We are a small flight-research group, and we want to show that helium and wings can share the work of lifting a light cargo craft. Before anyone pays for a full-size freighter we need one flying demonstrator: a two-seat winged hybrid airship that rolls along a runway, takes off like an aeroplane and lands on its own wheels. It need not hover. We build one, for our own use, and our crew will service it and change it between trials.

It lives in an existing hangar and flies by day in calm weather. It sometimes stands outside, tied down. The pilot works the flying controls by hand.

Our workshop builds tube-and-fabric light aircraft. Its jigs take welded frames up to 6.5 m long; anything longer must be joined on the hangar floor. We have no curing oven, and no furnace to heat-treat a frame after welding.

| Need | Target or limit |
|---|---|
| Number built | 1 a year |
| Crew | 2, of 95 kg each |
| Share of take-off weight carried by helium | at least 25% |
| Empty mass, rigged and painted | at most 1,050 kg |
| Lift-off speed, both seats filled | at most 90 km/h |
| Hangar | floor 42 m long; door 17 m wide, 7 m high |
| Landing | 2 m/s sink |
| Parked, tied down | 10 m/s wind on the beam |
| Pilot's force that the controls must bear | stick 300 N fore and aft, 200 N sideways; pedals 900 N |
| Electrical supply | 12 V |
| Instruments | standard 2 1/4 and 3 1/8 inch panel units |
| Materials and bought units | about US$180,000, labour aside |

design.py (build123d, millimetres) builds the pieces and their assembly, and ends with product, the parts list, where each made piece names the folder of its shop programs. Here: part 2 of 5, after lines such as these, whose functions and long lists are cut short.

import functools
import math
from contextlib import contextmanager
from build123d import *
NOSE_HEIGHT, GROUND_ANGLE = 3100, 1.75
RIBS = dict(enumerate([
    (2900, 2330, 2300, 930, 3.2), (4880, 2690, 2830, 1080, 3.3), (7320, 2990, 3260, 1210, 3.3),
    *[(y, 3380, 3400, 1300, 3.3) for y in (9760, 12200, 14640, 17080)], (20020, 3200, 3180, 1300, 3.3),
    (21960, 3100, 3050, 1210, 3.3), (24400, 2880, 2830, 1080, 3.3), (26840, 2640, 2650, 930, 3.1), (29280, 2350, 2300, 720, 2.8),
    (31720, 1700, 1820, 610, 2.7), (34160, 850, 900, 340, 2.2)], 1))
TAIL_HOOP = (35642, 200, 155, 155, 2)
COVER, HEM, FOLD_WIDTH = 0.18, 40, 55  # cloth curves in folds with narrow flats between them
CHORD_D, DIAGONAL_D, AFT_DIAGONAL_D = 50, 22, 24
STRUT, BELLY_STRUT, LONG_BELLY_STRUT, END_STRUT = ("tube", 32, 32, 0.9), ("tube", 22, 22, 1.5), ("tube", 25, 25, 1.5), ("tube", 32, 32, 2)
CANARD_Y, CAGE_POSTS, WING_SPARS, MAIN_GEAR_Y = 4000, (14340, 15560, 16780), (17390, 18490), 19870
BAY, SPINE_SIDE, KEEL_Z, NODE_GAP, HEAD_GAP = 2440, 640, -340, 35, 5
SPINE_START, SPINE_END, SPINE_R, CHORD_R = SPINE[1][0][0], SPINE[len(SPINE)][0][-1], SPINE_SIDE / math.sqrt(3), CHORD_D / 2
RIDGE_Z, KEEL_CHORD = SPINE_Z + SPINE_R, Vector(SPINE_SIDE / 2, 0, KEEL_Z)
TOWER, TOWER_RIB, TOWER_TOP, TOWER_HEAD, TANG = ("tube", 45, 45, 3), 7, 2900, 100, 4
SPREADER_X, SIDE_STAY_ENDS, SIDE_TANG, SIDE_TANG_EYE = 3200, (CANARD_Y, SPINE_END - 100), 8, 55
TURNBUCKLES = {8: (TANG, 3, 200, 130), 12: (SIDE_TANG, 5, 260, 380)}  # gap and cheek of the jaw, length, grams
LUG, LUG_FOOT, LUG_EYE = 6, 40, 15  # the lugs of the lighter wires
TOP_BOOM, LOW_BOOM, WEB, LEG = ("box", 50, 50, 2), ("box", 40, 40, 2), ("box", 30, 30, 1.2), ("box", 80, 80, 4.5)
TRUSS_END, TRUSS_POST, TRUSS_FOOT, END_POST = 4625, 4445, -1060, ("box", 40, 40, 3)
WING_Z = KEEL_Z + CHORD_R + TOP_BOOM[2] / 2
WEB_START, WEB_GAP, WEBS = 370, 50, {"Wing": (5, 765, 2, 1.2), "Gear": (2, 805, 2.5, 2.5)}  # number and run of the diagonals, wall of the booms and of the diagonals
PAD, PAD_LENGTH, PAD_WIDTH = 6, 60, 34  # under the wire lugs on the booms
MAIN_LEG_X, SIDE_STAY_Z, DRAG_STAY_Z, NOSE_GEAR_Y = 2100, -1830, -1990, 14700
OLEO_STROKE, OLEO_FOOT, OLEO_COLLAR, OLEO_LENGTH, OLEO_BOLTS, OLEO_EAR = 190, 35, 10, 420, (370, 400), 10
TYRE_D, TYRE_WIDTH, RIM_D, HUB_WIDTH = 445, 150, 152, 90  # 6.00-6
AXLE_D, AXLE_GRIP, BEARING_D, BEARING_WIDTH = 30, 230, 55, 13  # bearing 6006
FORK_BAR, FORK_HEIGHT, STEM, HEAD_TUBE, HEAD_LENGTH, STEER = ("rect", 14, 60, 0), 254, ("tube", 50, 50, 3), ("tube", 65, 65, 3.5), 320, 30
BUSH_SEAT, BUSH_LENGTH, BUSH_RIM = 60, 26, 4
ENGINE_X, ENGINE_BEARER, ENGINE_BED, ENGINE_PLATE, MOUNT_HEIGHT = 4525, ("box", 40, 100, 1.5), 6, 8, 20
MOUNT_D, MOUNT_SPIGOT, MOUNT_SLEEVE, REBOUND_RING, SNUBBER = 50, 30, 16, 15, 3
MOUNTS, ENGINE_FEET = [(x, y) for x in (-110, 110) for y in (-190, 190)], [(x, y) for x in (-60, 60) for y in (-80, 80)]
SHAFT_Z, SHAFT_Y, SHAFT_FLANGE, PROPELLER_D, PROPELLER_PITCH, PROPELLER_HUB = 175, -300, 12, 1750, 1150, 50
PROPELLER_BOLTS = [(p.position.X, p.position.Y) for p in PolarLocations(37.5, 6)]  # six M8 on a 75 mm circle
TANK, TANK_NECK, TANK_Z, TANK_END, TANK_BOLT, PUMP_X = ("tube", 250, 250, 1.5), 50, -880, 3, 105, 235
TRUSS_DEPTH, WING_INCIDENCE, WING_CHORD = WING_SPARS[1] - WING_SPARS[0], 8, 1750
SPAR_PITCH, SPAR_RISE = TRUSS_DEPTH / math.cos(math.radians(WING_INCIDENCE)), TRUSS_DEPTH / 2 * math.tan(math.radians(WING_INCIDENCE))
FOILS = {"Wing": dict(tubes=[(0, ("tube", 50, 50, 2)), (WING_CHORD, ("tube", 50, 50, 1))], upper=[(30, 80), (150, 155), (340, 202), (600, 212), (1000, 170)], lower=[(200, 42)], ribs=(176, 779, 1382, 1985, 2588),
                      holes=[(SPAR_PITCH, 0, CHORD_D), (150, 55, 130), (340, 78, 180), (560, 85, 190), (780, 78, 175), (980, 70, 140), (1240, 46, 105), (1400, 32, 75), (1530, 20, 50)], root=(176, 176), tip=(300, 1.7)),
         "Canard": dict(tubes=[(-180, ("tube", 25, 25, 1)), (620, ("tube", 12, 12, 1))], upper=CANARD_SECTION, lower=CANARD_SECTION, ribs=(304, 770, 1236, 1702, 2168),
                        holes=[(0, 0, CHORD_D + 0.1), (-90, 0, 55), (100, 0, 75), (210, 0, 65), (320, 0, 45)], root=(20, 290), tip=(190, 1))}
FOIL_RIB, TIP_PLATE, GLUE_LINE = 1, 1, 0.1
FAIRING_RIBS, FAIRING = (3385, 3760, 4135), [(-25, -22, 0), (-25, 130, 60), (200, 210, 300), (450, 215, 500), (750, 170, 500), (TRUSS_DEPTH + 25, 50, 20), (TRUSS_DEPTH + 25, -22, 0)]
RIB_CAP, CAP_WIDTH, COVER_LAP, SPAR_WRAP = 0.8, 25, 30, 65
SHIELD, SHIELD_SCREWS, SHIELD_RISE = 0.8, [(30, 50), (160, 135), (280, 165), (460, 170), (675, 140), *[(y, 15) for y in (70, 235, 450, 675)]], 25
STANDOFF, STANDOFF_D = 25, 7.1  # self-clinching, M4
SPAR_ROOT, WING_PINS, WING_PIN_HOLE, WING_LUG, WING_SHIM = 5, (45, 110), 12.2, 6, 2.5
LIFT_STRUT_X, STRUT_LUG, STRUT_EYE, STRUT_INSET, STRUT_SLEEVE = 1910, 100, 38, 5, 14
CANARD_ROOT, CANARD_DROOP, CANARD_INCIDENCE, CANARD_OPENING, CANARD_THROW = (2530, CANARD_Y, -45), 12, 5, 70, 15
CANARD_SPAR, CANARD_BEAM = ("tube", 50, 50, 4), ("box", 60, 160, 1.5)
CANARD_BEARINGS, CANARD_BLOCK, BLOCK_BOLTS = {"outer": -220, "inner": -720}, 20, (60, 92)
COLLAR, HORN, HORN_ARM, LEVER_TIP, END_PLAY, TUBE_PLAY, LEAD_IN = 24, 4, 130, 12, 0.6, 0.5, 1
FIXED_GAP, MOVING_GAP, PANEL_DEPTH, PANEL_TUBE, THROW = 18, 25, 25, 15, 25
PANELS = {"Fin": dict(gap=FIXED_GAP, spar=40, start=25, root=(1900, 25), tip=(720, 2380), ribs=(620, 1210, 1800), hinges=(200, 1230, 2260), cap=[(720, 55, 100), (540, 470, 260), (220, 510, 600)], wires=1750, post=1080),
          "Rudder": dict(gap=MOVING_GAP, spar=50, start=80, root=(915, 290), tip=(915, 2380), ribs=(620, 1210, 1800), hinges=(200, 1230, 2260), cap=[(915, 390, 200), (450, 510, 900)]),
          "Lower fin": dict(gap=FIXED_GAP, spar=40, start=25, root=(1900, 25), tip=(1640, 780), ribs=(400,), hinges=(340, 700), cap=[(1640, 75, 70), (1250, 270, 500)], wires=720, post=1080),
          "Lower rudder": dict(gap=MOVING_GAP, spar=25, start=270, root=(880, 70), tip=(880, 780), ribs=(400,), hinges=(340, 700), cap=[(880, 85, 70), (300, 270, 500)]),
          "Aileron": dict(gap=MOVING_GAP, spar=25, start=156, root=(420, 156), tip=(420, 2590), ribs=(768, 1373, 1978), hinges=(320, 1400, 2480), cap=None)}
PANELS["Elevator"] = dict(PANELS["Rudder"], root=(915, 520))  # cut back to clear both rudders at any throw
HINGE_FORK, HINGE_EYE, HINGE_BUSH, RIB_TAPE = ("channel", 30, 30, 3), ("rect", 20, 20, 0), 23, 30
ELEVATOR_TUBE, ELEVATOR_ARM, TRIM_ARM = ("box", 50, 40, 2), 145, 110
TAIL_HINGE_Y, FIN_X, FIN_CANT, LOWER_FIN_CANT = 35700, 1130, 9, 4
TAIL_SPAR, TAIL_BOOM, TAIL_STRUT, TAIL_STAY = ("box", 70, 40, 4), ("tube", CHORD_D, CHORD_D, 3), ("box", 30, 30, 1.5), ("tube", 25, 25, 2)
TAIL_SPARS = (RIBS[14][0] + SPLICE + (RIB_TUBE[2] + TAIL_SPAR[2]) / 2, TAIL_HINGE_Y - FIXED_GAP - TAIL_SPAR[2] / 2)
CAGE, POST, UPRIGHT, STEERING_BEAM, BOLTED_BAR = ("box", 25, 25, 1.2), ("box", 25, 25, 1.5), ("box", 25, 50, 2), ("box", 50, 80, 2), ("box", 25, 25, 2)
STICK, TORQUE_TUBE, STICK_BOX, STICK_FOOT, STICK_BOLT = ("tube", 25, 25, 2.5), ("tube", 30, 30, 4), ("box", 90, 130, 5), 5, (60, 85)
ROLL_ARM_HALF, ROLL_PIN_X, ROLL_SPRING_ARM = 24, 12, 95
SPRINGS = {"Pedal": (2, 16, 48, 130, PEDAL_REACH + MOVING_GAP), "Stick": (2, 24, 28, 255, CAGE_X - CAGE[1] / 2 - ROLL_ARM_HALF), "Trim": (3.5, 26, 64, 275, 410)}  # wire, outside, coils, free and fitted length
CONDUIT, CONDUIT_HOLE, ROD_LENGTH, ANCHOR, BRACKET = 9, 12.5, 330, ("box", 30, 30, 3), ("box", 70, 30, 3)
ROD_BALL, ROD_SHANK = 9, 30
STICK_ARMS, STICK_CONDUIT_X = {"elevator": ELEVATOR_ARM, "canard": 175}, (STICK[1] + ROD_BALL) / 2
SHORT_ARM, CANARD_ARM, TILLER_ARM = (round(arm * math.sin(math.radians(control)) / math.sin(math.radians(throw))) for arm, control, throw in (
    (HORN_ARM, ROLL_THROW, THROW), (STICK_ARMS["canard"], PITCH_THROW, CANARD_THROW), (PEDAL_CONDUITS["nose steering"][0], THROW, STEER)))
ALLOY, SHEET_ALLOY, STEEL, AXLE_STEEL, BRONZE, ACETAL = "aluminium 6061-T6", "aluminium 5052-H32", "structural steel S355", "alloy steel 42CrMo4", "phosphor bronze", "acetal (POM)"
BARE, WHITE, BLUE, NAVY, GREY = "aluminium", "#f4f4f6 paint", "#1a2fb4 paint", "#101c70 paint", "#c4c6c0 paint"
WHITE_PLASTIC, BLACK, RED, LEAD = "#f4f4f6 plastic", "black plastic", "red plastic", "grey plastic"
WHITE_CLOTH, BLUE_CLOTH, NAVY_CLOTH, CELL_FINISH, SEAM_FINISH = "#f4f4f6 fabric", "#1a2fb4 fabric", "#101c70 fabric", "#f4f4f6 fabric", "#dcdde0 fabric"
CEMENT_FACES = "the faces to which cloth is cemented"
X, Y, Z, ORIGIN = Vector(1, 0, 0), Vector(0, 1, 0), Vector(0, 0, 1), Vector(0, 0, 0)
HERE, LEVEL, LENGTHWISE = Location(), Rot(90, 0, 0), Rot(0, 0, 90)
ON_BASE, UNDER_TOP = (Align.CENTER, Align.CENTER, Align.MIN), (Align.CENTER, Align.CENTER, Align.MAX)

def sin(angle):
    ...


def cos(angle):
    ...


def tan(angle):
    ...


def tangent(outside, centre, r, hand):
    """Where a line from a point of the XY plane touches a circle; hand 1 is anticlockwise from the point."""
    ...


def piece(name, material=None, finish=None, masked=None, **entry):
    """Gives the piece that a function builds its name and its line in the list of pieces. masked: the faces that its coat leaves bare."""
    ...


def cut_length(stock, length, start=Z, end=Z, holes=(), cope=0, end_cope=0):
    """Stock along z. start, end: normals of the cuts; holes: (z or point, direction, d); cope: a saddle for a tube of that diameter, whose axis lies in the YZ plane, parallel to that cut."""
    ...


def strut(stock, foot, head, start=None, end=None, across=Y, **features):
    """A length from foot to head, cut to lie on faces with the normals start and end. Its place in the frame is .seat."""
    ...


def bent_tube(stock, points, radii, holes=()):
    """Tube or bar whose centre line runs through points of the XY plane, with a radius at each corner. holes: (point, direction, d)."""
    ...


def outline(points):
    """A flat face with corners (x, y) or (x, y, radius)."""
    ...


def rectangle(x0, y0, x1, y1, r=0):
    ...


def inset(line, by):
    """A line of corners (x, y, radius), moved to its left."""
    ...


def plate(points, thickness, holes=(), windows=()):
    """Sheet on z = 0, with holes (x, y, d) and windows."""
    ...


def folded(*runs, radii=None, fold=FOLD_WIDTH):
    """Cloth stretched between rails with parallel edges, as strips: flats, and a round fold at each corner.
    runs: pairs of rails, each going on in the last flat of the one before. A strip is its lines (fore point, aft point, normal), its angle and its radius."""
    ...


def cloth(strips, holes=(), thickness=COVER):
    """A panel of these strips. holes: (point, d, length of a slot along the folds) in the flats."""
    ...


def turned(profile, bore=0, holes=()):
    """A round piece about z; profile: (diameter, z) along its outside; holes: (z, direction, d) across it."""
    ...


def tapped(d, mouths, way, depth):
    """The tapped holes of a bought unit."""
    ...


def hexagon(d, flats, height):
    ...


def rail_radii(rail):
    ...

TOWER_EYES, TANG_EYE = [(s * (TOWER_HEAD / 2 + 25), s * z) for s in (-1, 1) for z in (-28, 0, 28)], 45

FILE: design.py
@piece("Tang", ALLOY, BARE)
def make_tang():
    """Takes a stay, or a bolt of the tank."""
    return plate([(-45, -8, 3), (45, -8, 3), (15, TANG_EYE + 17, 12), (-15, TANG_EYE + 17, 12)], TANG, [(0, TANG_EYE, 8.5)])


@piece("Side stay tang", ALLOY, BARE)
def make_side_tang():
    return plate([(-60, -15, 4), (60, -15, 4), (20, SIDE_TANG_EYE + 26, 18), (-20, SIDE_TANG_EYE + 26, 18)], SIDE_TANG, [(0, SIDE_TANG_EYE, 12.5)])


@piece("Turnbuckle M{0}", "stainless steel 316", "steel", bought="rigging screw M{0} with jaw, cone terminal for aramid rope and lock nuts")
def make_turnbuckle(d):
    """Along x; its bolt, on z, draws the jaw onto a tang."""
    gap, cheek, length, grams = TURNBUCKLES[d]
    with BuildPart() as turnbuckle:
        extrude(outline(rectangle(-d - 2, -d - 2, 5 * d, d + 2, d)), gap / 2 + cheek, both=True)
        Box(8 * d, 3 * d, gap, mode=Mode.SUBTRACT)
        Hole(d / 2 + 0.1)
        add(Rot(0, 90, 0) * turned([(d, 4.5 * d), (d, 7 * d), (d + 6, 8 * d), (d + 6, length - 6 * d), (d, length - 5 * d), (d, length)]))
    turnbuckle.part.grams = grams
    return turnbuckle.part


@piece("Stay spreader", ALLOY, BARE)
def make_spreader():
    """Lies under the top booms of both wing trusses, so that the fore and the aft side stay pull against each other."""
    return strut(TOP_BOOM, (SPREADER_X, WING_SPARS[0] - 70, KEEL_Z), (SPREADER_X, WING_SPARS[1] + 70, KEEL_Z), across=X)


TRUSS_TOP, TRUSS_LOW, TRUSS_BOTTOM = WING_Z - TOP_BOOM[2] / 2, TRUSS_FOOT + LOW_BOOM[2] / 2, TRUSS_FOOT - LOW_BOOM[2] / 2
LEG_FACE, TANK_HANGER = MAIN_LEG_X - LEG[1] / 2, TRUSS_FOOT + TANG_EYE
TANK_FACES = (WING_SPARS[0] + LOW_BOOM[1] / 2 + TANG, WING_SPARS[1] - LOW_BOOM[1] / 2 - TANG)


def web_node(truss, n):
    """Where diagonals meet: odd nodes lie on the low boom, even ones on the top boom."""
    return WEB_START - WEB_GAP / 2 + n * (WEBS[truss][1] + WEB_GAP)


@piece("{0} truss top boom", ALLOY, BARE)
def make_top_boom(truss):
    return strut((*TOP_BOOM[:3], WEBS[truss][2]), (0, 0, WING_Z), (TRUSS_END if truss == "Wing" else LEG_FACE, 0, WING_Z))


@piece("{0} truss low boom", ALLOY, BARE)
def make_low_boom(truss):
    return strut((*LOW_BOOM[:3], WEBS[truss][2]), (0, 0, TRUSS_FOOT), (TRUSS_POST + LOW_BOOM[1] / 2 if truss == "Wing" else LEG_FACE, 0, TRUSS_FOOT))


@piece("{0} truss diagonal", ALLOY, BARE)
def make_truss_diagonal(truss):
    _, run, _, wall = WEBS[truss]
    return strut((*WEB[:3], wall), (run / 2, 0, TRUSS_LOW), (-run / 2, 0, TRUSS_TOP), Z, Z)


@piece("Truss end post", ALLOY, BARE)
def make_truss_end_post():
    return strut(END_POST, (TRUSS_POST, 0, TRUSS_LOW), (TRUSS_POST, 0, TRUSS_TOP))


@piece("Lug pad", ALLOY, BARE)
def make_lug_pad():
    """A doubler, which carries a wire's pull to the corners of a thin boom"""
    return plate(rectangle(-PAD_LENGTH / 2, -PAD_WIDTH / 2, PAD_LENGTH / 2, PAD_WIDTH / 2, 4), PAD)


@piece("Keel post", ALLOY, BARE)
def make_keel_post():
    return strut((*WEB[:3], 3), KEEL_CHORD, (SPINE_SIDE / 2, 0, TRUSS_LOW), cope=CHORD_D)


@piece("Truss {0} tie", ALLOY, BARE)
def make_truss_tie(which):
    """Runs lengthwise from boom to boom."""
    top, low, behind = (TOP_BOOM[1] / 2, WING_Z), (LOW_BOOM[1] / 2, TRUSS_FOOT), (WING_SPARS[1], MAIN_GEAR_Y)
    (y0, y1), (w0, z0), (w1, z1) = {"top": (WING_SPARS, top, top), "low": (WING_SPARS, low, low), "raked": (WING_SPARS, low, top),
                                    "gear top": (behind, top, top), "gear raked": (behind, top, low)}[which]
    return strut(WEB, (0, y0 + w0, z0), (0, y1 - w1, z1), Y, Y, across=X)


@piece("Tank shell", SHEET_ALLOY, BARE)
def make_tank_shell():
    """50 litres, with an opening for the filler above and for the sump below"""
    length = TANK_FACES[1] - TANK_FACES[0] - 2 * TANK_END
    return cut_length(TANK, length, holes=[(length / 2, Y, TANK_NECK)])


@piece("Tank end", SHEET_ALLOY, BARE)
def make_tank_end():
    r, foot = TANK[1] / 2 + 8, TANK_HANGER - TANK_Z
    return plate([(-r, foot - 20, 8), (r, foot - 20, 8), (r, r, r - 5), (-r, r, r - 5)], TANK_END, [(x, foot, 9) for x in (-TANK_BOLT, TANK_BOLT)])


PUMP_FEET = [(x, 60, 0) for x in (-25, 25)]


@piece("Pump bracket", ALLOY, BARE)
def make_pump_bracket():
    return plate(rectangle(-40, -15, 40, 80, 6), TANG, [(x, y, 6.6) for x, y, _ in PUMP_FEET])


@piece("Fuel pump", STEEL, "zinc steel", bought="electric fuel boost pump 12 V 15 W, 0.3 bar, 100 l/h, free-flowing when off", grams=500, threads=tapped(6, PUMP_FEET, Z, 12))
def make_fuel_pump():
    with BuildPart() as pump:
        extrude(outline(rectangle(-35, 32, 35, 88, 8)), 50, dir=Z)
        with Locations(Plane((0, 60, 28), z_dir=X)):
            Cylinder(4, 100)
        with Locations(PUMP_FEET):
            Cylinder(3, 12, align=ON_BASE, mode=Mode.SUBTRACT)
    pump.part.middle = LENGTHWISE
    return pump.part


@piece("Tank neck", ALLOY, BARE)
def make_tank_neck():
    return turned([(TANK_NECK, 0), (TANK_NECK, 44.5), (TANK_NECK - 1, 45)], bore=44.1)


@piece("Filler cap", "rubber NBR", "red plastic", bought="vented expanding fuel cap for a 44 mm neck", grams=90)
def make_filler_cap():
    return turned([(43, -20), (45.4, -16), (45.4, 0), (62, 0), (62, 14), (56, 18)])


SENDER_PORT = (0, 15, 30)


@piece("Fuel cock", ALLOY, BARE, bought="cable-worked fuel cock with strainer, two outlets and a gauge port, on a 44 mm weld-in spigot", grams=240, threads=tapped(10, [SENDER_PORT], -Y, 14))
def make_fuel_cock():
    with BuildPart() as cock:
        add(turned([(44, -20), (44, 0), (54, 0), (54, 8), (30, 8), (30, 50)]))
        with Locations((0, 0, 30)):
            Cylinder(4, 80, rotation=(0, 90, 0))
        with Locations((0, 0, 50)):
            Box(8, 60, 10, align=ON_BASE)
        with Locations(Plane(SENDER_PORT, z_dir=Y)):
            Cylinder(5, 28, mode=Mode.SUBTRACT)
    return cock.part


@piece("Fuel sender", "stainless steel 304", "steel", bought="hydrostatic fuel level sender 12 V, M10", grams=70, threads=[{"male": True, "d": 10, "pitch": 1.5, "from": [0, 0, 0], "to": [0, 0, -12]}])
def make_fuel_sender():
    return turned([(10, -12), (10, 0), (22, 0), (22, 45)])


# ---------------------------------------------------------------- Landing gear

AXLE_THREAD, END_SPACER, CALIPER_BOLTS = (20, 32), 4, [(104, y, 0) for y in (-42, 42)]
WHEEL_OFFSET, LEG_FOOT = AXLE_GRIP - END_SPACER - HUB_WIDTH / 2 - LEG[1], OLEO_FOOT + OLEO_STROKE + OLEO_COLLAR


def axle_z(y):
    return (TYRE_D / 2 - NOSE_HEIGHT + y * sin(GROUND_ANGLE)) / cos(GROUND_ANGLE)


@piece("Main leg", ALLOY, BARE)
def make_main_leg():
    """The oleo strut stands in its foot."""
    return strut(LEG, (MAIN_LEG_X, 0, axle_z(MAIN_GEAR_Y) + LEG_FOOT), (MAIN_LEG_X, 0, WING_Z + TOP_BOOM[2] / 2), holes=[(z, Y, 10.5) for z in OLEO_BOLTS])


OLEO = f"oleo-pneumatic landing gear strut, {OLEO_STROKE} mm stroke, 3.2 kN preload, 8 kN, with splined piston, axle socket and brake flange"


def oleo_ram(play, travel):
    """The piston with its splines and head, or the room that it moves in; z is up from the axle."""
    head = LEG_FOOT + 130
    with BuildPart() as ram:
        add(turned([(45 + play, OLEO_FOOT), (45 + play, head), (55 + play, head), (55 + play, head + 20 + travel)]))
        with Locations((0, 0, OLEO_FOOT)):
            Box(8 + play, 52 + play, head - OLEO_FOOT, align=ON_BASE)
    return ram.part


@piece("Oleo cylinder", ALLOY, BARE, bought=OLEO, grams=1900)
def make_oleo_cylinder():
    d = LEG[1] - 2 * LEG[3] - 0.4
    with BuildPart() as cylinder:
        add(turned([(LEG[1] + 10, LEG_FOOT - OLEO_COLLAR), (LEG[1] + 10, LEG_FOOT), (d, LEG_FOOT), (d, LEG_FOOT + OLEO_LENGTH - 2), (d - 4, LEG_FOOT + OLEO_LENGTH)]))
        add(oleo_ram(0.1, OLEO_STROKE + 5), mode=Mode.SUBTRACT)
        with Locations([Plane((0, 0, LEG_FOOT + z), z_dir=Y) for z in OLEO_BOLTS]):
            Cylinder(5.25, LEG[1], mode=Mode.SUBTRACT)
    return cylinder.part


@piece("Oleo piston", AXLE_STEEL, "chrome", bought=OLEO, grams=2400)
def make_oleo_piston():
    reach, half = CALIPER_BOLTS[1][0] + 15, CALIPER_BOLTS[1][1] + 14
    ear = [(60, -30, 8), (85, -half, 8), (reach, -half, 12), (reach, half, 12), (85, half, 8), (60, 30, 8)]
    flange = plate([*ear, *[(-y, -z, r) for y, z, r in ear]], OLEO_EAR, [(s * y, z, 10.2) for y, z, _ in CALIPER_BOLTS for s in (1, -1)])
    with BuildPart() as piston:
        Box(LEG[1], 60, 2 * OLEO_FOOT)
        add(oleo_ram(0, 0))
        add(Plane.YZ.offset(LEG[1] / 2 - OLEO_EAR) * flange)
        Cylinder(AXLE_D / 2, LEG[1], rotation=(0, 90, 0), mode=Mode.SUBTRACT)
    return piston.part


@piece("Side stay", ALLOY, BARE)
def make_side_stay():
    return strut(LOW_BOOM, (LEG_FACE, 0, SIDE_STAY_Z), (web_node("Gear", 1) + WEB_GAP / 2, 0, TRUSS_BOTTOM), X, Z)


@piece("Drag stay", ALLOY, BARE)
def make_drag_stay():
    foot, head = Vector(MAIN_LEG_X, -LEG[2] / 2, DRAG_STAY_Z), Vector(web_node("Wing", 1), WING_SPARS[1] + LOW_BOOM[1] / 2 - MAIN_GEAR_Y, TRUSS_FOOT)
    return strut(END_STRUT, foot, head, Y, Y, across=Y.cross(head - foot))


@piece("Axle", AXLE_STEEL, "zinc steel", masked="the thread and the bearings' seat")
def make_axle():
    """From bar that is sold quenched and tempered."""
    shank, tip = AXLE_GRIP - 1.5, AXLE_GRIP + 32.5
    return turned([(AXLE_D + 12, -8), (AXLE_D + 12, 0), (AXLE_D - 0.02, 0), (AXLE_D - 0.02, shank - 0.6), (AXLE_D - 1.2, shank), (16.5, shank), (16.5, shank + 4), (20, shank + 4), (20, tip - 1.8), (16.4, tip)])


@piece("Axle spacer {0:g}", ALLOY, BARE)
def make_axle_spacer(length):
    return turned([(AXLE_D + 7, 0), (AXLE_D + 7, length - 0.4), (AXLE_D + 6.2, length)], bore=AXLE_D + 0.2)


@piece("{0} wheel rim", ALLOY, BARE, bought="{0} wheel 6.00-6 with tyre and tube", grams=2400)
def make_rim(wheel):
    """A main wheel comes with its brake disc."""
    hub, r, race = HUB_WIDTH / 2, RIM_D / 2, (BEARING_D - 0.01) / 2
    half = [(25, hub - BEARING_WIDTH), (race, hub - BEARING_WIDTH), (race, hub), (36, hub), (36, 6), (r - 5, 6), (r - 5, 62), (r + 16, 62), (r + 16, 58), (r, 58)]
    with BuildPart() as rim:
        with BuildSketch(Plane.XZ):
            Polygon(*half, *[(x, -z) for x, z in half[::-1]], align=None)
        revolve(axis=Axis.Z)
        if wheel == "Main":
            add(turned([(190, 12 - WHEEL_OFFSET), (190, 16 - WHEEL_OFFSET), (96, 16 - WHEEL_OFFSET), (96, 0)], bore=90))
    return rim.part


@piece("{0} tyre", "rubber", "black rubber", bought="{0} wheel 6.00-6 with tyre and tube", grams=4200)
def make_tyre(wheel):
    half = [(RIM_D / 2, 58, 0), (RIM_D / 2 + 20, 58, 0), (160, TYRE_WIDTH / 2 + 2, 50), (TYRE_D / 2, 62, 60)]
    with BuildPart() as tyre:
        revolve(Plane.XZ * outline([*half, *[(x, -z, r) for x, z, r in half[::-1]]]), Axis.Z)
    return tyre.part


@piece("Brake caliper", ALLOY, "#b08d3c paint", bought="hydraulic brake caliper for a 190 mm disc", grams=600, threads=tapped(10, CALIPER_BOLTS, Z, 23))
def make_brake_caliper():
    with BuildPart() as caliper:
        extrude(outline([(60, -30, 10), (92, -56, 10), (118, -56, 12), (118, 56, 12), (92, 56, 10), (60, 30, 10)]), 27, dir=Z)
        with Locations((0, 0, 11.5)):
            Cylinder(96, 5, align=ON_BASE, mode=Mode.SUBTRACT)
        with Locations(CALIPER_BOLTS):
            Cylinder(5, 23, align=ON_BASE, mode=Mode.SUBTRACT)
    return caliper.part


@piece("Wheel bearing {0} ring", "bearing steel 100Cr6", "steel", bought="sealed deep-groove ball bearing 6006-2RS, 30 x 55 x 13", grams=60)
def make_bearing_ring(ring):
    race = [(38, 0), (38, 4), (46, 4), (46, BEARING_WIDTH - 4), (38, BEARING_WIDTH - 4), (38, BEARING_WIDTH)]
    if ring == "inner":
        return turned(race, AXLE_D)
    track = turned([(d + 0.1, z + math.copysign(0.05, z - BEARING_WIDTH / 2)) for d, z in race])
    with BuildPart() as outer:
        Cylinder(BEARING_D / 2, BEARING_WIDTH, align=ON_BASE)
        add(track, mode=Mode.SUBTRACT)
    return outer.part


@piece("Nose fork", STEEL, GREY, masked="the axle's holes")
def make_nose_fork():
    x = (AXLE_GRIP - FORK_BAR[1]) / 2
    return bent_tube(FORK_BAR, [(x, -40), (x, FORK_HEIGHT), (-x, FORK_HEIGHT), (-x, -40)], [45, 45], [(X * s * x, X * s, AXLE_D) for s in (1, -1)])


@piece("Steering stem", STEEL, GREY, masked="the journal")
def make_steering_stem():
    return cut_length(STEM, HEAD_LENGTH + 50, holes=[(HEAD_LENGTH + 16 + END_PLAY + COLLAR / 2, Y, 6.1)])


@piece("Stem seat", STEEL, GREY, masked="the thrust face")
def make_stem_seat():
    return turned([(STEM[1] + 22, 0), (STEM[1] + 22, 7.5), (STEM[1] + 21, 8)], bore=STEM[1] + 0.2)


@piece("Head tube", STEEL, GREY, masked="the bushes' seats")
def make_head_tube():
    sawn = cut_length(HEAD_TUBE, HEAD_LENGTH)
    with BuildPart() as tube:
        add(sawn)
        with Locations(ORIGIN, Z * HEAD_LENGTH):
            Cylinder(BUSH_SEAT / 2, 2 * (BUSH_LENGTH + 1), mode=Mode.SUBTRACT)
    tube.part.sizes = dict(sawn.sizes, seat=(BUSH_SEAT, BUSH_LENGTH + 1))
    return tube.part


@piece("Steering bush", ACETAL, WHITE_PLASTIC)
def make_steering_bush():
    seat_d = BUSH_SEAT + 0.08
    return turned([(BUSH_SEAT + 8, -BUSH_RIM), (BUSH_SEAT + 8, 0), (seat_d, 0), (seat_d, BUSH_LENGTH - 2), (seat_d - 1.5, BUSH_LENGTH)], bore=STEM[1] + TUBE_PLAY)


# ---------------------------------------------------------------- Power units

@piece("Engine bearer", ALLOY, BARE)
def make_engine_bearer():
    return cut_length(ENGINE_BEARER, TRUSS_DEPTH + 250)


@piece("Engine bed", ALLOY, BARE)
def make_engine_bed():
    return plate(rectangle(-140, -220, 140, 220, 30), ENGINE_BED, [(x, y, 10.5) for x, y in MOUNTS], [rectangle(-35, -140, 35, 140, 30)])


@piece("Engine plate", ALLOY, BARE)
def make_engine_plate():
    return plate(rectangle(-140, -220, 140, 220, 30), ENGINE_PLATE, [(x, y, MOUNT_SPIGOT) for x, y in MOUNTS] + [(x, y, 11) for x, y in ENGINE_FEET] + [(0, y, 80) for y in (-150, 0, 150)])


MOUNT_STACK = MOUNT_HEIGHT + ENGINE_PLATE + REBOUND_RING


@piece("Engine mount", "rubber NBR", "black rubber", bought="spigoted cushion of a through-bolted engine mount, 50 mm, oil-proof", grams=55)
def make_engine_mount():
    """Cushion and ring are drawn as the bolt squeezes them, by a tenth."""
    return turned([(MOUNT_D, 0), (MOUNT_D, MOUNT_HEIGHT), (MOUNT_SPIGOT, MOUNT_HEIGHT), (MOUNT_SPIGOT, MOUNT_HEIGHT + ENGINE_PLATE)], MOUNT_SLEEVE)


@piece("Rebound ring", "rubber NBR", "black rubber", bought="rebound ring of a through-bolted engine mount, 50 mm, oil-proof", grams=35)
def make_rebound_ring():
    return turned([(MOUNT_D, 0), (MOUNT_D, REBOUND_RING)], MOUNT_SLEEVE)


@piece("Mount sleeve", STEEL, "zinc steel")
def make_mount_sleeve():
    return turned([(MOUNT_SLEEVE, 0), (MOUNT_SLEEVE, MOUNT_STACK - 0.5), (MOUNT_SLEEVE - 1, MOUNT_STACK)], bore=10.5)


@piece("Snubbing washer", STEEL, "zinc steel", bought="snubbing washer 10.5 x 50 x 3")
def make_snubber():
    """Wider than the hole in the engine plate, it keeps the engine if the rubber fails."""
    return turned([(MOUNT_D, 0), (MOUNT_D, SNUBBER)], bore=10.5)


ENGINE = "air-cooled two-stroke flat-four petrol engine 75 kW with 2.64:1 gearbox, diaphragm fuel pump, silencer, starter and 12 V 250 W alternator"
CYLINDER_Y, CRANK_Z, CARBURETTOR_Z, ENGINE_BACK = 70, 95, 185, 200
SILENCER_AT, TAIL_PIPE, TAIL_PIPE_D, TAIL_PIPE_BORE = (0, 290, 55), 160, 57, 54


@piece("Engine", ALLOY, "dark grey paint", bought=ENGINE, grams=52500, threads=tapped(10, [(x, y, 0) for x, y in ENGINE_FEET], Z, 25))
def make_engine():
    with BuildPart() as engine:
        extrude(Plane.XZ * outline([(-80, 0, 5), (80, 0, 5), (80, 160, 50), (-80, 160, 50)]), 150, both=True)
        for y in (-CYLINDER_Y, CYLINDER_Y):
            with Locations(Plane((0, y, CRANK_Z), z_dir=X)):
                Cylinder(45, 450)
                Cylinder(9, 510)  # spark plugs
            with Locations([(s * x, y, CRANK_Z) for x in range(100, 221, 20) for s in (1, -1)]):
                Box(5, 128, 124)  # cooling fins
            with Locations((0, y, CARBURETTOR_Z)):
                Cylinder(26, 70)
                with Locations((0, 0, 30)):
                    Cone(55, 45, 55, align=ON_BASE)  # air filter
        with Locations([Plane((x, -CYLINDER_Y, 45), z_dir=Y) for x in (-170, 170)]):
            Cylinder(22, 350, align=ON_BASE)  # exhaust pipes
        with Locations(Plane(SILENCER_AT, z_dir=X)):
            Cylinder(58, 420)  # silencer
        with Locations(Plane(SILENCER_AT, z_dir=Y)):
            Cylinder(TAIL_PIPE_D / 2, TAIL_PIPE, align=ON_BASE)  # the tail pipe blows aft, over the open bay between wing and fairing
            Cylinder(TAIL_PIPE_BORE / 2, TAIL_PIPE, align=ON_BASE, mode=Mode.SUBTRACT)
        with Locations(Plane((0, ENGINE_BACK, 110), z_dir=-Y)):
            Cylinder(72, 60, align=ON_BASE)  # starter and alternator
        extrude(Plane.XZ.offset(145) * outline(rectangle(-62, 20, 62, SHAFT_Z + 62, 55)), 115, dir=-Y)  # gearbox
        with Locations(Plane((0, -260, SHAFT_Z), z_dir=Y)):
            Cylinder(17.55, 60, align=ON_BASE, mode=Mode.SUBTRACT)
        with Locations(ENGINE_FEET):
            Cylinder(5, 25, align=ON_BASE, mode=Mode.SUBTRACT)
    engine.part.middle = LENGTHWISE
    return engine.part


@piece("Propeller shaft", AXLE_STEEL, "steel", bought=ENGINE, grams=1500)
def make_propeller_shaft():
    with BuildPart() as shaft:
        add(turned([(35, -99.8), (35, -SHAFT_FLANGE), (100, -SHAFT_FLANGE), (100, 0), (25, 0), (25, 12)]))
        with Locations(PROPELLER_BOLTS):
            Cylinder(4.1, 40, mode=Mode.SUBTRACT)
    return shaft.part


@piece("Propeller", "maple", "black paint", bought=f"three-blade wooden propeller {PROPELLER_D} x {PROPELLER_PITCH} mm, six M8 on 75", grams=4500)
def make_propeller():
    stations = [(50, 56, 40), (140, 84, 30), (330, 122, 20), (550, 116, 13), (750, 88, 9), (PROPELLER_D / 2, 44, 5)]  # radius, chord, thickness
    with BuildPart() as blade:
        for r, chord, thick in stations:
            with BuildSketch(Plane((r, 0, PROPELLER_HUB / 2), x_dir=Y, z_dir=X)):
                Ellipse(chord / 2, thick / 2, rotation=min(30, math.degrees(math.atan(PROPELLER_PITCH / (2 * math.pi * r)))))
        loft(ruled=True)
    with BuildPart() as propeller:
        Cylinder(65, PROPELLER_HUB, align=ON_BASE)
        with PolarLocations(0, 3):
            add(blade.part)
        Hole(12.6)
        with Locations(PROPELLER_BOLTS):
            Hole(4.2)
    return propeller.part


@piece("Crush plate", ALLOY, BARE)
def make_crush_plate():
    return plate([(56 * cos(a), 56 * sin(a), 30) for a in range(0, 360, 60)], ENGINE_PLATE, [(x, y, 8.5) for x, y in PROPELLER_BOLTS] + [(0, 0, 25)])


# ---------------------------------------------------------------- Wings and canards

def foil_span(foil):
    return FOILS[foil]["ribs"][-1] + FOIL_RIB

def foil_line(foil, level="upper", trim=0):
    """A surface as (y, distance from the chord, radius), from the leading tube to the trailing one, less so much at each end."""
    (front, lead), (back, trail) = FOILS[foil]["tubes"]
    top = [Vector(p) for p in FOILS[foil][level]]
    rail = [tangent(top[0], (front, 0), lead[1] / 2, 1), *top, tangent(top[-1], (back, 0), trail[1] / 2, -1)]
    radii = rail_radii(rail)
    first, last = (end + (corner - end).normalized() * trim for end, corner in (rail[:2], rail[:-3:-1]))
    return [(p.X, p.Y, r) for p, r in zip([first, *top, last], [0, *radii, 0])]


def foil_root(foil, y):
    """Where the cover begins: the canard's root is cut back toward its trailing edge."""
    (front, _), (back, _) = FOILS[foil]["tubes"]
    near, far = FOILS[foil]["root"]
    return near + (far - near) * (y - front) / (back - front)


def underside(line):
    """A line of the lower surface, as (y, z, radius) from the trailing edge forward."""
    return [(y, -z, r) for y, z, r in line[::-1]]


def crossing(line, onward, r):
    """The corner of this radius between the end of one line and the start of another."""
    a, b, c, d = (Vector(p[:2]) for p in (*line[-2:], *onward[:2]))
    at = a + (b - a) * ((c - a).cross(d - c).Z / (b - a).cross(d - c).Z)
    return at.X, at.Y, r


def foil_wrap(foil):
    """The cover's corners: forward along the underside, round the leading tube and back over the top."""
    over, under = inset(foil_line(foil), COVER / 2), underside(inset(foil_line(foil, "lower"), COVER / 2))
    return [*under[:-1], crossing(under, over, (FOILS[foil]["tubes"][0][1][1] + COVER) / 2), *over[1:]]


def foil_section(foil, size=1, out=0):
    """The corners all round a foil, shrunk to this size toward the middle of its thickest part, and then moved so far out."""
    wrap = foil_wrap(foil)
    (crest, over), (_, under) = (max(FOILS[foil][level], key=lambda p: p[1]) for level in ("upper", "lower"))
    middle, tail = (over - under) / 2, crossing(wrap, wrap, (FOILS[foil]["tubes"][1][1][1] + COVER) / 2)
    ring = [(crest + size * (y - crest), middle + size * (z - middle), size * r) for y, z, r in [*wrap[1:-1], tail]]
    return inset([ring[-1], *ring, ring[0]], out)[1:-1]


def foil_cover(foil, line, hand, holes=()):
    """The left-hand cover serves to port. It is shrunk taut, and stitched through the rib caps; the stitches are not drawn"""
    up = 1 if hand == "left" else -1
    edges = [Vector(foil_root(foil, y), y, up * z) for y, z, _ in line], [Vector(foil_span(foil), y, up * z) for y, z, _ in line]
    cover = cloth(folded(edges, radii=[r for _, _, r in line[1:-1]]), [(Vector(x, y, up * z), *slot) for (x, y, z), *slot in holes])
    cover.middle = LEVEL
    return cover


@piece("Wing cover {0} hand", "fabric", WHITE_CLOTH)
def make_wing_cover(hand):
    """Both its ends are cemented round the trailing tube, as far as the hinges. The struts' lugs pass through two slots."""
    first, *line, last = foil_wrap("Wing")
    tube, laps, slots = Vector(WING_CHORD, 0), [], []
    for at, turn in ((first, 1), (last, -1)):
        ray = Vector(at[:2]) - tube
        corner = tube + ray.rotate(Axis.Z, turn * SPAR_WRAP / 2) / cos(SPAR_WRAP / 2)
        end = tube + ray.rotate(Axis.Z, turn * SPAR_WRAP) + ray.rotate(Axis.Z, turn * (SPAR_WRAP + 90)).normalized() * 2
        laps.append([(corner.X, corner.Y, ray.length), (end.X, end.Y, 0)])
    for y, (a, b) in ((STRUT_INSET, line[:2]), (SPAR_PITCH - STRUT_INSET, (first, line[0]))):
        y += CHORD_R * tan(WING_INCIDENCE)
        slots.append(((LIFT_STRUT_X, y, a[1] + (b[1] - a[1]) * (y - a[0]) / (b[0] - a[0])), WING_LUG + 4, STRUT_LUG))
    return foil_cover("Wing", [*laps[0][::-1], *line, *laps[1]], hand, slots)


@piece("Canard cover {0} hand", "fabric", BLUE_CLOTH)
def make_canard_cover(hand):
    """It goes on round the trailing tube, and is cemented over its own beginning."""
    *line, last = foil_wrap("Canard")
    start, ahead = (Vector(p[:2]) for p in inset(line[:2], COVER + GLUE_LINE))
    under, over = (ahead - start).normalized(), (Vector(last[:2]) - Vector(line[-1][:2])).normalized()
    corner, end = start + under * ((Vector(last[:2]) - start).cross(over).Z / under.cross(over).Z), start + under * COVER_LAP
    radius = (FOILS["Canard"]["tubes"][1][1][1] + GLUE_LINE) / 2 + COVER
    return foil_cover("Canard", [*line, (corner.X, corner.Y, radius), (end.X, end.Y, 0)], hand)


def arched(line, width, thickness):
    """Sheet of this width along x, whose middle runs through corners (y, z, radius)."""
    sheet = cloth(folded([[Vector(x, y, z) for y, z, _ in line] for x in (-width / 2, width / 2)], radii=[r for _, _, r in line[1:-1]]), thickness=thickness)
    sheet.middle = LENGTHWISE
    return sheet


@piece("{0} {1} rib cap", SHEET_ALLOY, BARE)
def make_rib_cap(foil, level):
    """A strip on the rib's edge, to which the cover is cemented; a canard has the same one below"""
    return arched(inset(foil_line(foil, level, 14), -RIB_CAP / 2), CAP_WIDTH, RIB_CAP)


def shield_holes(d, rise=0):
    """All ribs of a wing or a fairing are cut alike; only the one that faces the engine takes standoffs."""
    return [(y, z + rise, d) for y, z in SHIELD_SCREWS]


@piece("{0} rib", ALLOY, BARE)
def make_foil_rib(foil):
    (front, lead), (back, trail) = FOILS[foil]["tubes"]
    over, under = (inset(foil_line(foil, level, 14), -RIB_CAP) for level in ("upper", "lower"))
    return plate([*over, (back, 0), *underside(under), (front, 0)], FOIL_RIB, [(front, 0, lead[1]), (back, 0, trail[1]), *FOILS[foil]["holes"], *shield_holes(STANDOFF_D) * (foil == "Wing")])


def fairing_line(inside):
    """What stands above the booms, so far inside the cloth."""
    return inset([(y, max(z, TOP_BOOM[2] / 2), r) for y, z, r in FAIRING], -inside)


@piece("Truss fairing rib", ALLOY, BARE)
def make_fairing_rib():
    return plate(fairing_line(RIB_CAP), FOIL_RIB, [(100, 92, 85), (250, 115, 125), (420, 118, 130), (590, 108, 115), (750, 95, 90), (880, 75, 55), *shield_holes(STANDOFF_D, SHIELD_RISE)])


@piece("Truss fairing rib cap", SHEET_ALLOY, BARE)
def make_fairing_cap():
    return arched(fairing_line(RIB_CAP / 2), CAP_WIDTH, RIB_CAP)


@piece("Truss fairing", "fabric", WHITE_CLOTH)
def make_fairing():
    """A single, deeply cambered surface, which lifts in the propeller's stream."""
    return arched(inset(FAIRING, COVER / 2), FAIRING_RIBS[-1] - FAIRING_RIBS[0] + CAP_WIDTH, COVER)


@piece("Heat shield", "stainless steel 304", "stainless steel")
def make_heat_shield():
    """Shades the cloth from cylinders and exhaust. It is left bright, and the propeller's stream cools both its faces"""
    front, back, foot, top, notch = -30, 695, -50, 240, CHORD_R + 7
    round_spar = [(front, notch, 10), (notch, notch, notch), (notch, foot, 25)]
    round_wire = [(190, foot, 8), (190, -3, 15), (226, -3, 15), (226, foot, 8)]  # a bracing wire of the truss passes under the fairing
    return plate([*round_spar, *round_wire, (back, foot, 25), (back, 215, 25), (340, top, 300), (210, top, 100), (front, 105, 30)], SHIELD, shield_holes(4.5))


@piece("Shield standoff", bought=f"STANDOFF M4x{STANDOFF}")
def make_standoff():
    return turned([(STANDOFF_D, 0), (STANDOFF_D, STANDOFF)], bore=4)


@piece("Canard tip", "ABS", WHITE_PLASTIC)
def make_canard_tip():
    return foil_cap("Canard")


@piece("Wing tip {0} hand", "ABS", WHITE_PLASTIC)
def make_wing_tip(hand):
    return foil_cap("Wing", 1 if hand == "left" else -1)


def foil_cap(foil, up=1):
    length, thickness = FOILS[foil]["tip"]
    latitudes = range(14, 81, 11)  # the sections shrink as on a zone of a sphere, which gives the rim draft
    rise = length / (sin(latitudes[-1]) - sin(latitudes[0]))
    bodies = []
    for wall in (0, thickness):
        with BuildPart() as body:
            for latitude in latitudes:
                z = rise * (sin(latitude) - sin(latitudes[0]))
                ring = foil_section(foil, cos(latitude) / cos(latitudes[0]), -wall * cos(latitude))
                with BuildSketch(Plane.XY.offset(z - wall * z / length)):
                    add(outline([(x, up * y, r) for x, y, r in ring]))
            loft()
        bodies.append(body.part)
    with BuildPart() as cap:
        add(bodies[0])
        add(bodies[1], mode=Mode.SUBTRACT)
    cap.part.sizes = dict(plug=bodies[1])
    return cap.part


@piece("{0} tip plate", ALLOY, WHITE, masked="the rim on which the cap is glued")
def make_tip_plate(foil):
    """Closes the tubes' ends and carries the cap."""
    return plate(foil_section(foil, out=COVER), TIP_PLATE, FOILS[foil]["holes"][1:])


@piece("Wing spar", ALLOY, WHITE, masked="the bore for the plug, and the bolt holes")
def make_wing_spar():
    return strut(FOILS["Wing"]["tubes"][0][1], (SPAR_ROOT, 0, 0), (foil_span("Wing"), 0, 0), holes=[(x - SPAR_ROOT, Y, WING_PIN_HOLE) for x in WING_PINS])


ROOT_ARM_X = PANELS["Aileron"]["start"] + ROD_BALL / 2


@piece("Wing trailing tube", ALLOY, WHITE, masked=CEMENT_FACES)
def make_trailing_tube():
    return strut(FOILS["Wing"]["tubes"][1][1], (PANELS["Aileron"]["start"] - 17, WING_CHORD, 0), (foil_span("Wing"), WING_CHORD, 0))


@piece("Wing root arm", ALLOY, WHITE)
def make_root_arm():
    """Props the trailing tube against the rear spar, and takes the thrust of the aileron's cable"""
    return strut(WEB, (ROOT_ARM_X, SPAR_PITCH, 0), (ROOT_ARM_X, WING_CHORD, 0), across=X, cope=CHORD_D, end_cope=CHORD_D)


@piece("Wing spar plug", ALLOY, BARE)
def make_spar_plug():
    """Bonded into the spar's root, so that the bolts clamp through solid metal"""
    _, d, _, wall = FOILS["Wing"]["tubes"][0][1]
    d, end = d - 2 * wall - 0.15, WING_PINS[1] + 22
    return turned([(d, SPAR_ROOT), (d, end - 1), (d - 2, end)], holes=[(x, Y, WING_PIN_HOLE) for x in WING_PINS])


@piece("Wing lug", ALLOY, BARE)
def make_wing_lug():
    """Cranked up at the front spar and down at the rear one, it sets the wing's incidence. Its holes are drilled from the spar's, after welding."""
    tip, top = WING_PINS[1] + 28, SPAR_RISE + 22
    return plate([(-120, -22, 8), (40, -22, 30), (tip, top - 44, 8), (tip, top, 8), (20, top, 12), (-8, 22, 10), (-120, 22, 8)], WING_LUG, [(x, SPAR_RISE, WING_PIN_HOLE) for x in WING_PINS])


@piece("Wing lug packer", ALLOY, BARE)
def make_lug_packer():
    """Opens the fork for the spar; shim washers then take up the play."""
    return plate(rectangle(-128, -24, -12, 24, 4), WING_SHIM)


@piece("Strut lug", ALLOY, BARE)
def make_strut_lug():
    """Takes a lift strut or, on a main leg, the shackle of a tie-down rope"""
    return plate([(-STRUT_LUG / 2, 0), (STRUT_LUG / 2, 0), (14, STRUT_EYE + 17, 14), (-14, STRUT_EYE + 17, 14)], WING_LUG, [(0, STRUT_EYE, 8.5)])


def lift_strut_eyes(spar):
    """The front strut lies higher than the rear one, by the wing's incidence."""
    rise = Z * 2 * SPAR_RISE * (spar == "front")
    return (Vector(TRUSS_POST + LOW_BOOM[1] / 2 + STRUT_EYE, 0, TRUSS_LOW + STRUT_LUG / 2 + 5) + rise,
            Vector(TRUSS_END + LIFT_STRUT_X, 0, WING_Z - SPAR_RISE - CHORD_R - STRUT_EYE) + rise)


@piece("Lift strut", ALLOY, WHITE)
def make_lift_strut():
    """Holds the wing against loads from below and from above"""
    foot, head = lift_strut_eyes("rear")
    way, length = (head - foot).normalized(), (head - foot).length
    return strut((*WEB[:3], 1.5), foot - way * 22, head + way * 22, holes=[(z, Y, STRUT_SLEEVE + 0.2) for z in (22, length + 22)])


@piece("Strut sleeve", ALLOY, WHITE, masked="the bolt's bore")
def make_strut_sleeve():
    return turned([(STRUT_SLEEVE, 0), (STRUT_SLEEVE, WEB[2] - 0.5), (STRUT_SLEEVE - 1, WEB[2])], bore=8.2)


@piece("Canard {0} tube", ALLOY, BLUE, masked=CEMENT_FACES)
def make_canard_edge(edge):
    y, stock = FOILS["Canard"]["tubes"][edge == "trailing"]
    return strut(stock, (foil_root("Canard", y), y, 0), (foil_span("Canard"), y, 0))


CANARD_PIN = CANARD_BEARINGS["inner"] - END_PLAY - COLLAR / 2
CANARD_RAKE = math.degrees(math.atan(foil_root("Canard", 1) - foil_root("Canard", 0)))


@piece("Canard spar", ALLOY, BARE)
def make_canard_spar():
    return strut(CANARD_SPAR, (CANARD_PIN - 30, 0, 0), (foil_span("Canard"), 0, 0), holes=[(30, X, 6.1)])


@piece("Canard root patch", "fabric", BLUE_CLOTH)
def make_canard_root_patch():
    top = [(y / cos(CANARD_RAKE), z + COVER) for y, z, _ in foil_line("Canard", trim=24)]
    return plate([*top, *[(y, -z) for y, z in top[::-1]]], COVER, [(0, 0, 56)])


@piece("Canard ring", ALLOY, BARE)
def make_canard_ring():
    return turned([(64, 0), (64, 28), (60, 30)], bore=CANARD_SPAR[1] + 0.2)


@piece("Canard beam", ALLOY, BARE)
def make_canard_beam():
    z = KEEL_Z + CHORD_R + CANARD_BEAM[2] / 2
    return strut(CANARD_BEAM, (-2360, 0, z), (2360, 0, z), across=Z)


@piece("Canard post {0}", ALLOY, BARE)
def make_canard_post(bearing):
    x = CANARD_BEARINGS[bearing] + CANARD_BLOCK + LOW_BOOM[1] / 2
    drop = (CANARD_ROOT[2] - x * sin(CANARD_DROOP) - KEEL_Z - CHORD_R - CANARD_BEAM[2]) / cos(CANARD_DROOP)
    return strut((*LOW_BOOM[:3], 5), (x, 0, -45), (x, 0, -drop), end=Vector(-sin(CANARD_DROOP), 0, cos(CANARD_DROOP)), holes=[(z - 45, X, 6.6) for z in BLOCK_BOLTS])


@piece("Canard bearing", ACETAL, WHITE_PLASTIC)
def make_canard_bearing():
    bore, holes = CANARD_SPAR[1] + TUBE_PLAY, [(Y * -y, Z, 6.6) for y in BLOCK_BOLTS]
    with BuildPart() as block:
        extrude(outline(rectangle(-40, -BLOCK_BOLTS[1] - 15, 40, 40)), CANARD_BLOCK, dir=Z)
        with Locations((0, 0, CANARD_BLOCK)):
            CounterSinkHole(bore / 2, bore / 2 + LEAD_IN, counter_sink_angle=90)
        for at, _, d in holes:
            with Locations(at):
                Hole(d / 2)
    block.part.sizes, block.part.middle = dict(bore=bore, holes=holes), LENGTHWISE
    return block.part


@piece("Collar {0}", ALLOY, BARE)
def make_collar(shaft):
    return turned([(shaft + 20, 0), (shaft + 20, COLLAR - 0.5), (shaft + 19, COLLAR)], shaft + 0.3, [(COLLAR / 2, Y, 6.1)])


@piece("{0} arm", ALLOY, BARE)
def make_collar_arm(use):
    shaft, arm = {"Canard": (CANARD_SPAR[1], CANARD_ARM), "Steering": (STEM[1], TILLER_ARM)}[use]
    r = shaft / 2 + 14
    half = [(arm + LEVER_TIP, LEVER_TIP, 4), (arm - LEVER_TIP, LEVER_TIP, 20), (10, r, 20), (-r, r, r - 5)]
    return plate([*half, *[(x, -y, corner) for x, y, corner in half[::-1]]], HORN, [(0, 0, shaft + 1), (arm, 0, 6.2)])


@piece("Aileron arm", ALLOY, BARE)
def make_aileron_arm():
    """Each rod end and each spring has a hole of its own."""
    holes = [(x, s * y, d) for x, y, d in ((HORN_ARM, ROLL_PIN_X, 6.2), (ROLL_SPRING_ARM, ROLL_ARM_HALF - 7, 4)) for s in (1, -1)]
    return plate(rectangle(-ROLL_ARM_HALF, -ROLL_ARM_HALF, HORN_ARM + LEVER_TIP, ROLL_ARM_HALF, 10), HORN, [(0, 0, TORQUE_TUBE[1] + 1), *holes])


@piece("Rod end", "stainless steel 304", "steel", bought="rod end ISO 12240-4, 6 mm bore", grams=22)
def make_rod_end():
    with BuildPart() as rod_end:
        Cylinder(10, 6.75)
        Cylinder(5, ROD_BALL)
        Cylinder(3, ROD_SHANK, rotation=(0, 90, 0), align=ON_BASE)
        Hole(3.025)
    return rod_end.part


@piece("Conduit post {0}", ALLOY, BARE)
def make_conduit_post(height):
    """Holds the end of a conduit at this height, in line with its horn's pin"""
    return cut_length(ANCHOR, height + 16, holes=[(height, Y, CONDUIT_HOLE)])


@piece("Conduit fitting {0}", "stainless steel 304", "steel", bought="M12x1 bulkhead fitting for push-pull conduit, with a 12 degree swivel, grip to {0} mm", grams=25)
def make_conduit_fitting(grip):
    fitting = turned([(12, -grip - 8), (12, 0), (19, 0), (19, 5), (12, 5), (12, 20)], bore=CONDUIT + 0.4)
    fitting.threads = [{"male": True, "d": 12, "pitch": 1, "from": [0, 0, 9 - grip], "to": [0, 0, -grip - 8]}]
    return fitting


@piece("Conduit nut", bought="ISO4035 M12x1")
def make_conduit_nut():
    return hexagon(12, 18, 6)


# ---------------------------------------------------------------- Tail and ailerons
# The fin's panel also serves as each half of the tailplane, and the rudder's, with another root, as each half of the elevator.

PANEL_STOCK = ("box", PANEL_TUBE, PANEL_DEPTH, 1.2)


def painted(part, panel):
    """An aileron is white, the tail blue."""
    part.colour = WHITE if panel == "Aileron" else NAVY
    return part


def edge_stock(panel):
    return ("box", 30, PANEL_DEPTH, 2) if panel == "Fin" else PANEL_STOCK


def panel_edge(panel, y, inset=0):
    """The point at y on a line that runs inset from the edge opposite the hinge, and that edge's normal."""
    root, tip = Vector(PANELS[panel]["root"]), Vector(PANELS[panel]["tip"])
    normal = (tip - root).normalized().cross(Z)
    return root + (tip - root) * ((y - root.Y) / (tip.Y - root.Y)) - X * inset / normal.X, normal


def kin(panel):
    """The panel whose spar, outer ribs and tip this one shares."""
    return "Rudder" if panel == "Elevator" else panel


def tip_height(panel):
    cap = PANELS[panel]["cap"]
    return cap[-1][1] if cap else 0


def panel_lugs(panel):
    """Foot and direction of the lugs for the bracing wires, on the spar and on the edge tube."""
    p = PANELS[panel]
    if "wires" not in p:
        return {}
    at, normal = panel_edge(panel, p["wires"], edge_stock(panel)[1] / 2 + 1)
    return {"rear": (Vector(p["gap"] + p["spar"] / 2, p["wires"]), Y), "front": (at, Z.cross(normal))}


@piece("{0} spar", ALLOY, masked=CEMENT_FACES)
def make_panel_spar(panel):
    """That of a rudder or elevator is its torque tube."""
    p = PANELS[panel]
    x = p["gap"] + p["spar"] / 2
    return painted(strut(("box", p["spar"], PANEL_DEPTH, 2 if panel == "Rudder" else 1.5), (x, p["start"]), (x, p["tip"][1] + tip_height(panel)), across=Z), panel)


@piece("{0} edge tube", ALLOY, masked=CEMENT_FACES)
def make_panel_edge(panel):
    ends = [panel_edge(panel, PANELS[panel][corner][1], edge_stock(panel)[1] / 2)[0] for corner in ("root", "tip")]
    return painted(strut(edge_stock(panel), *ends, Y, Y, across=Z), panel)


def panel_ribs(panel):
    """For each rib, from the root out: the number of its piece, and its y at the spar and at the edge."""
    p = PANELS[panel]
    tapered, raked = p["root"][0] != p["tip"][0], p["start"] != p["root"][1]
    outer = [(2 + k * tapered if tapered or raked else 1, y, y) for k, y in enumerate([*p["ribs"], p["tip"][1] - PANEL_TUBE / 2])]
    return [(1, p["start"] + PANEL_TUBE / 2 + raked, p["root"][1] + PANEL_TUBE / 2 + raked), *outer]


@piece("{0} rib {1}", ALLOY, masked=CEMENT_FACES)
def make_panel_rib(panel, number):
    _, y0, y1 = next(rib for rib in panel_ribs(panel) if rib[0] == number)
    far, normal = panel_edge(panel, y1, edge_stock(panel)[1])
    return painted(strut(PANEL_STOCK, (PANELS[panel]["gap"] + PANELS[panel]["spar"], 0), far - Y * y0, X, normal, across=Z), panel)


@piece("{0} cover", "fabric")
def make_panel_cover(panel):
    p = PANELS[panel]
    slots = [[tuple(at + along * x + Z.cross(along) * y)[:2] for x, y, _ in rectangle(-LUG_FOOT / 2 - 2, -LUG / 2 - 2, LUG_FOOT / 2 + 2, LUG / 2 + 2)] for at, along in panel_lugs(panel).values()]
    cover = plate([(p["gap"], p["start"]), (p["gap"] + p["spar"], p["start"]), p["root"], p["tip"], (p["gap"], p["tip"][1])], COVER, windows=slots)
    cover.colour = WHITE_CLOTH if panel == "Aileron" else BLUE_CLOTH
    return cover


@piece("{0} rib tape", "fabric", NAVY_CLOTH, bought="polyester surface tape 30 mm from the roll, lengths for one face of a {0}")
def make_rib_tape(panel):
    """A length over each rib; a fin has an upright one too."""
    p = PANELS[panel]
    strips = [rectangle(p["gap"], y - RIB_TAPE / 2, round(panel_edge(panel, y, 10)[0].X), y + RIB_TAPE / 2) for y in p["ribs"]]
    if "post" in p:
        (x0, y0), (x1, y1), x = p["root"], p["tip"], p["post"] + RIB_TAPE / 2
        strips.append(rectangle(x - RIB_TAPE, y0, x, min(y1, round(y0 + (y1 - y0) * (x0 - x) / (x0 - x1)))))
    with BuildPart() as tape:
        for strip in strips:
            extrude(outline(strip), COVER, dir=Z)
    tape.part.middle = Pos(0, 0, COVER / 2) * LEVEL
    return tape.part


def tip_line(panel):
    p = PANELS[panel]
    return [(p["tip"][0], 0, 0), *p["cap"], (p["gap"] + p["spar"], tip_height(panel), 0)]


@piece("{0} tip", ALLOY, WHITE, masked=CEMENT_FACES)
def make_panel_tip(panel):
    """A bow from the end of the edge tube to the end of the spar."""
    line = inset(tip_line(panel), PANEL_TUBE / 2)
    return bent_tube(PANEL_STOCK, [p[:2] for p in line], [r for _, _, r in line[1:-1]])


@piece("{0} tip cover", "fabric", WHITE_CLOTH)
def make_tip_cover(panel):
    p = PANELS[panel]
    return plate([(p["gap"], 0), (p["tip"][0], 0), *p["cap"], (p["gap"], tip_height(panel))], COVER)


@piece("Hinge fork", ALLOY, NAVY, masked="the pin's holes")
def make_hinge_fork():
    """The forks of one hinge line are drilled in line after welding."""
    fork = cut_length(HINGE_FORK, PANEL_DEPTH, holes=[((0, FIXED_GAP, PANEL_DEPTH / 2), X, 6.1)])
    fork.middle = LENGTHWISE
    return fork


@piece("Hinge eye", ALLOY, NAVY, masked="the bush's seat")
def make_hinge_eye():
    """Its nose stays clear of the fork: the stops are at the stick and the pedals."""
    nose = HINGE_EYE[1] / 2
    return strut(HINGE_EYE, (-nose, 0), (MOVING_GAP, 0), holes=[(nose, Y, 10)])


def hinge_bush(length):
    return turned([(10.04, -length / 2), (10.04, length / 2 - 1), (9.4, length / 2)], bore=6.2)


@piece("Hinge bush", BRONZE, "bronze")
def make_hinge_bush():
    return hinge_bush(HINGE_BUSH)


@piece("Floating hinge bush", BRONZE, "bronze")
def make_floating_bush():
    """One hinge locates a surface along its span; the others have 2 mm of play each way."""
    return hinge_bush(HINGE_EYE[2])


@piece("Control horn", ALLOY, BARE)
def make_control_horn():
    half = [(-10, SHORT_ARM - 12, 20), (-10, HORN_ARM + 12, 8), (14, HORN_ARM + 12, 8), (MOVING_GAP + 25, 20, 10)]
    return plate([*half, *[(x, -y, r) for x, y, r in half[::-1]], (18, 0, 30)], HORN, [(0, s * y, 6.2) for y in (SHORT_ARM, HORN_ARM) for s in (1, -1)])


@piece("Elevator horn", ALLOY, BARE)
def make_elevator_horn():
    back, half, top = MOVING_GAP + ELEVATOR_TUBE[1] + 5, ELEVATOR_TUBE[2] / 2 + 5, ELEVATOR_ARM + LEVER_TIP
    return plate([(18, -half, 5), (back, -half, 5), (back, half, 10), (14, top, 8), (-10, top, 8), (-10, TRIM_ARM - 30, 20), (18, half, 20)], HORN, [(0, ELEVATOR_ARM, 6.2), (0, TRIM_ARM, 6.2)])


@piece("Elevator tube", ALLOY, NAVY)
def make_elevator_tube():
    x = MOVING_GAP + ELEVATOR_TUBE[1] / 2
    return strut(ELEVATOR_TUBE, (x, HORN / 2 - FIN_X), (x, PANELS["Elevator"]["start"]), across=Z)


@piece("Tail spar", ALLOY, BARE)
def make_tail_spar():
    return strut(TAIL_SPAR, (-FIN_X, 0, 0), (FIN_X, 0, 0), cope=CHORD_D, end_cope=CHORD_D)


@piece("Tail boom", ALLOY, NAVY)
def make_tail_boom():
    return strut(TAIL_BOOM, (FIN_X, TAIL_HINGE_Y - PANELS["Fin"]["root"][0], 0), (FIN_X, TAIL_HINGE_Y - FIXED_GAP, 0), across=X)


@piece("Tube plug", "HDPE", "#101c70 plastic", bought="ribbed plug for 50 x 3 tube", grams=12)
def make_tube_plug():
    seat_d = CHORD_D - 2 * TAIL_BOOM[3] + 0.08
    return turned([(seat_d - 2, -15), (seat_d, -12), (seat_d, 0), (CHORD_D - 1, 0), (CHORD_D - 8, 5)])


def tail_strut_line(level):
    """From a flange at the spine's end to the rear spar of the tailplane."""
    x, z, head = {"upper": (0, RIDGE_Z, 0), "lower": (SPINE_SIDE / 2, KEEL_Z, 45)}[level]
    return Vector(x, SPINE_END, z), Vector(head, TAIL_SPARS[1] - TAIL_SPAR[2] / 2, 0)


@piece("Tail strut {0}", ALLOY, BARE)
def make_tail_strut(level):
    foot, head = tail_strut_line(level)
    return strut(TAIL_STRUT, foot, head, Y, Y, across=Y.cross(head - foot))


@piece("Tail stay {0}", ALLOY, BARE)
def make_tail_stay(level):
    """From the side of a chord to the front spar of the tailplane."""
    foot, head = tail_strut_line(level)[0] - Y * 120, Vector({"upper": 700, "lower": 750}[level], TAIL_SPARS[0] - TAIL_SPAR[2] / 2, 0)
    stay = strut(TAIL_STAY, foot, head, Vector(head.X - foot.X, 0, -foot.Z).normalized(), Y, cope=CHORD_D)
    stay.middle = LENGTHWISE
    return stay


TRIM_SPRING_Y, RUDDER_POST = TAIL_HINGE_Y - 10 - SPRINGS["Trim"][-1], (FIN_X - 112, TAIL_HINGE_Y - ROD_LENGTH)
RUDDER_CONDUITS = {"upper rudder": 104, "lower rudder": -283}


@piece("Elevator bracket", ALLOY, BARE)
def make_elevator_bracket():
    """Stands on the upper tail strut, and holds the trim spring and two conduits"""
    foot, head = tail_strut_line("upper")
    y, up = TRIM_SPRING_Y - BRACKET[2] / 2, X.cross(head - foot).normalized()
    z = foot.Z * (head.Y - y) / (head.Y - foot.Y) + TAIL_STRUT[1] / 2 / up.Z
    holes = [((0, 0, 14 + ELEVATOR_ARM - TRIM_ARM), Y, 6.6), *[((s * STICK_CONDUIT_X, 0, 14), Y, CONDUIT_HOLE) for s in (1, -1)]]
    return strut(BRACKET, (0, y, ELEVATOR_ARM + 14), (0, y, z), end=up, holes=holes)


@piece("Rudder conduit stub", ALLOY, BARE)
def make_rudder_stub():
    return strut(ANCHOR, (FIN_X, RUDDER_POST[1], 0), (RUDDER_POST[0] + ANCHOR[1] / 2, RUDDER_POST[1], 0), cope=CHORD_D)


@piece("Rudder conduit post", ALLOY, NAVY)
def make_rudder_post():
    """Holds the conduits of an upper and a lower rudder"""
    low = min(RUDDER_CONDUITS.values()) - 16
    return strut(ANCHOR, (*RUDDER_POST, low), (*RUDDER_POST, max(RUDDER_CONDUITS.values()) + 16), holes=[(z - low, Y, CONDUIT_HOLE) for z in RUDDER_CONDUITS.values()])


@piece("Tail bulkhead", ALLOY, WHITE, masked=CEMENT_FACES)
def make_tail_bulkhead():
    """The elevator's horn swings through its window."""
    a, h, foot = TAIL_HOOP[1] + 4, TAIL_HOOP[2] + 4, TAIL_SPAR[1] / 2
    return plate([(a, 0), (a, h, h - 12), (-a, h, h - 12), (-a, 0)], TIP_PLATE, windows=[rectangle(-35, TRIM_ARM - 40 - foot, 35, ELEVATOR_ARM + 22 - foot, 12)])


TAIL_CABLE_SLOT = (920, 34845, 995, 34975)


@piece("Tailplane centre cover", "fabric", WHITE_CLOTH)
def make_centre_cover():
    fore, aft, outer, inner = TAIL_SPARS[0] - 18, TAIL_SPARS[1] + 20, FIN_X - CHORD_R, TAIL_HOOP[1] + 6
    return plate([(RIBS[14][1] + 2, fore), (outer, fore), (outer, aft), (inner, aft), (inner, TAIL_HOOP[0])], COVER, [(*RUDDER_POST, 50)], [rectangle(*TAIL_CABLE_SLOT, 20)])


# ---------------------------------------------------------------- Cockpit

CAGE_HALF = CAGE[1] / 2
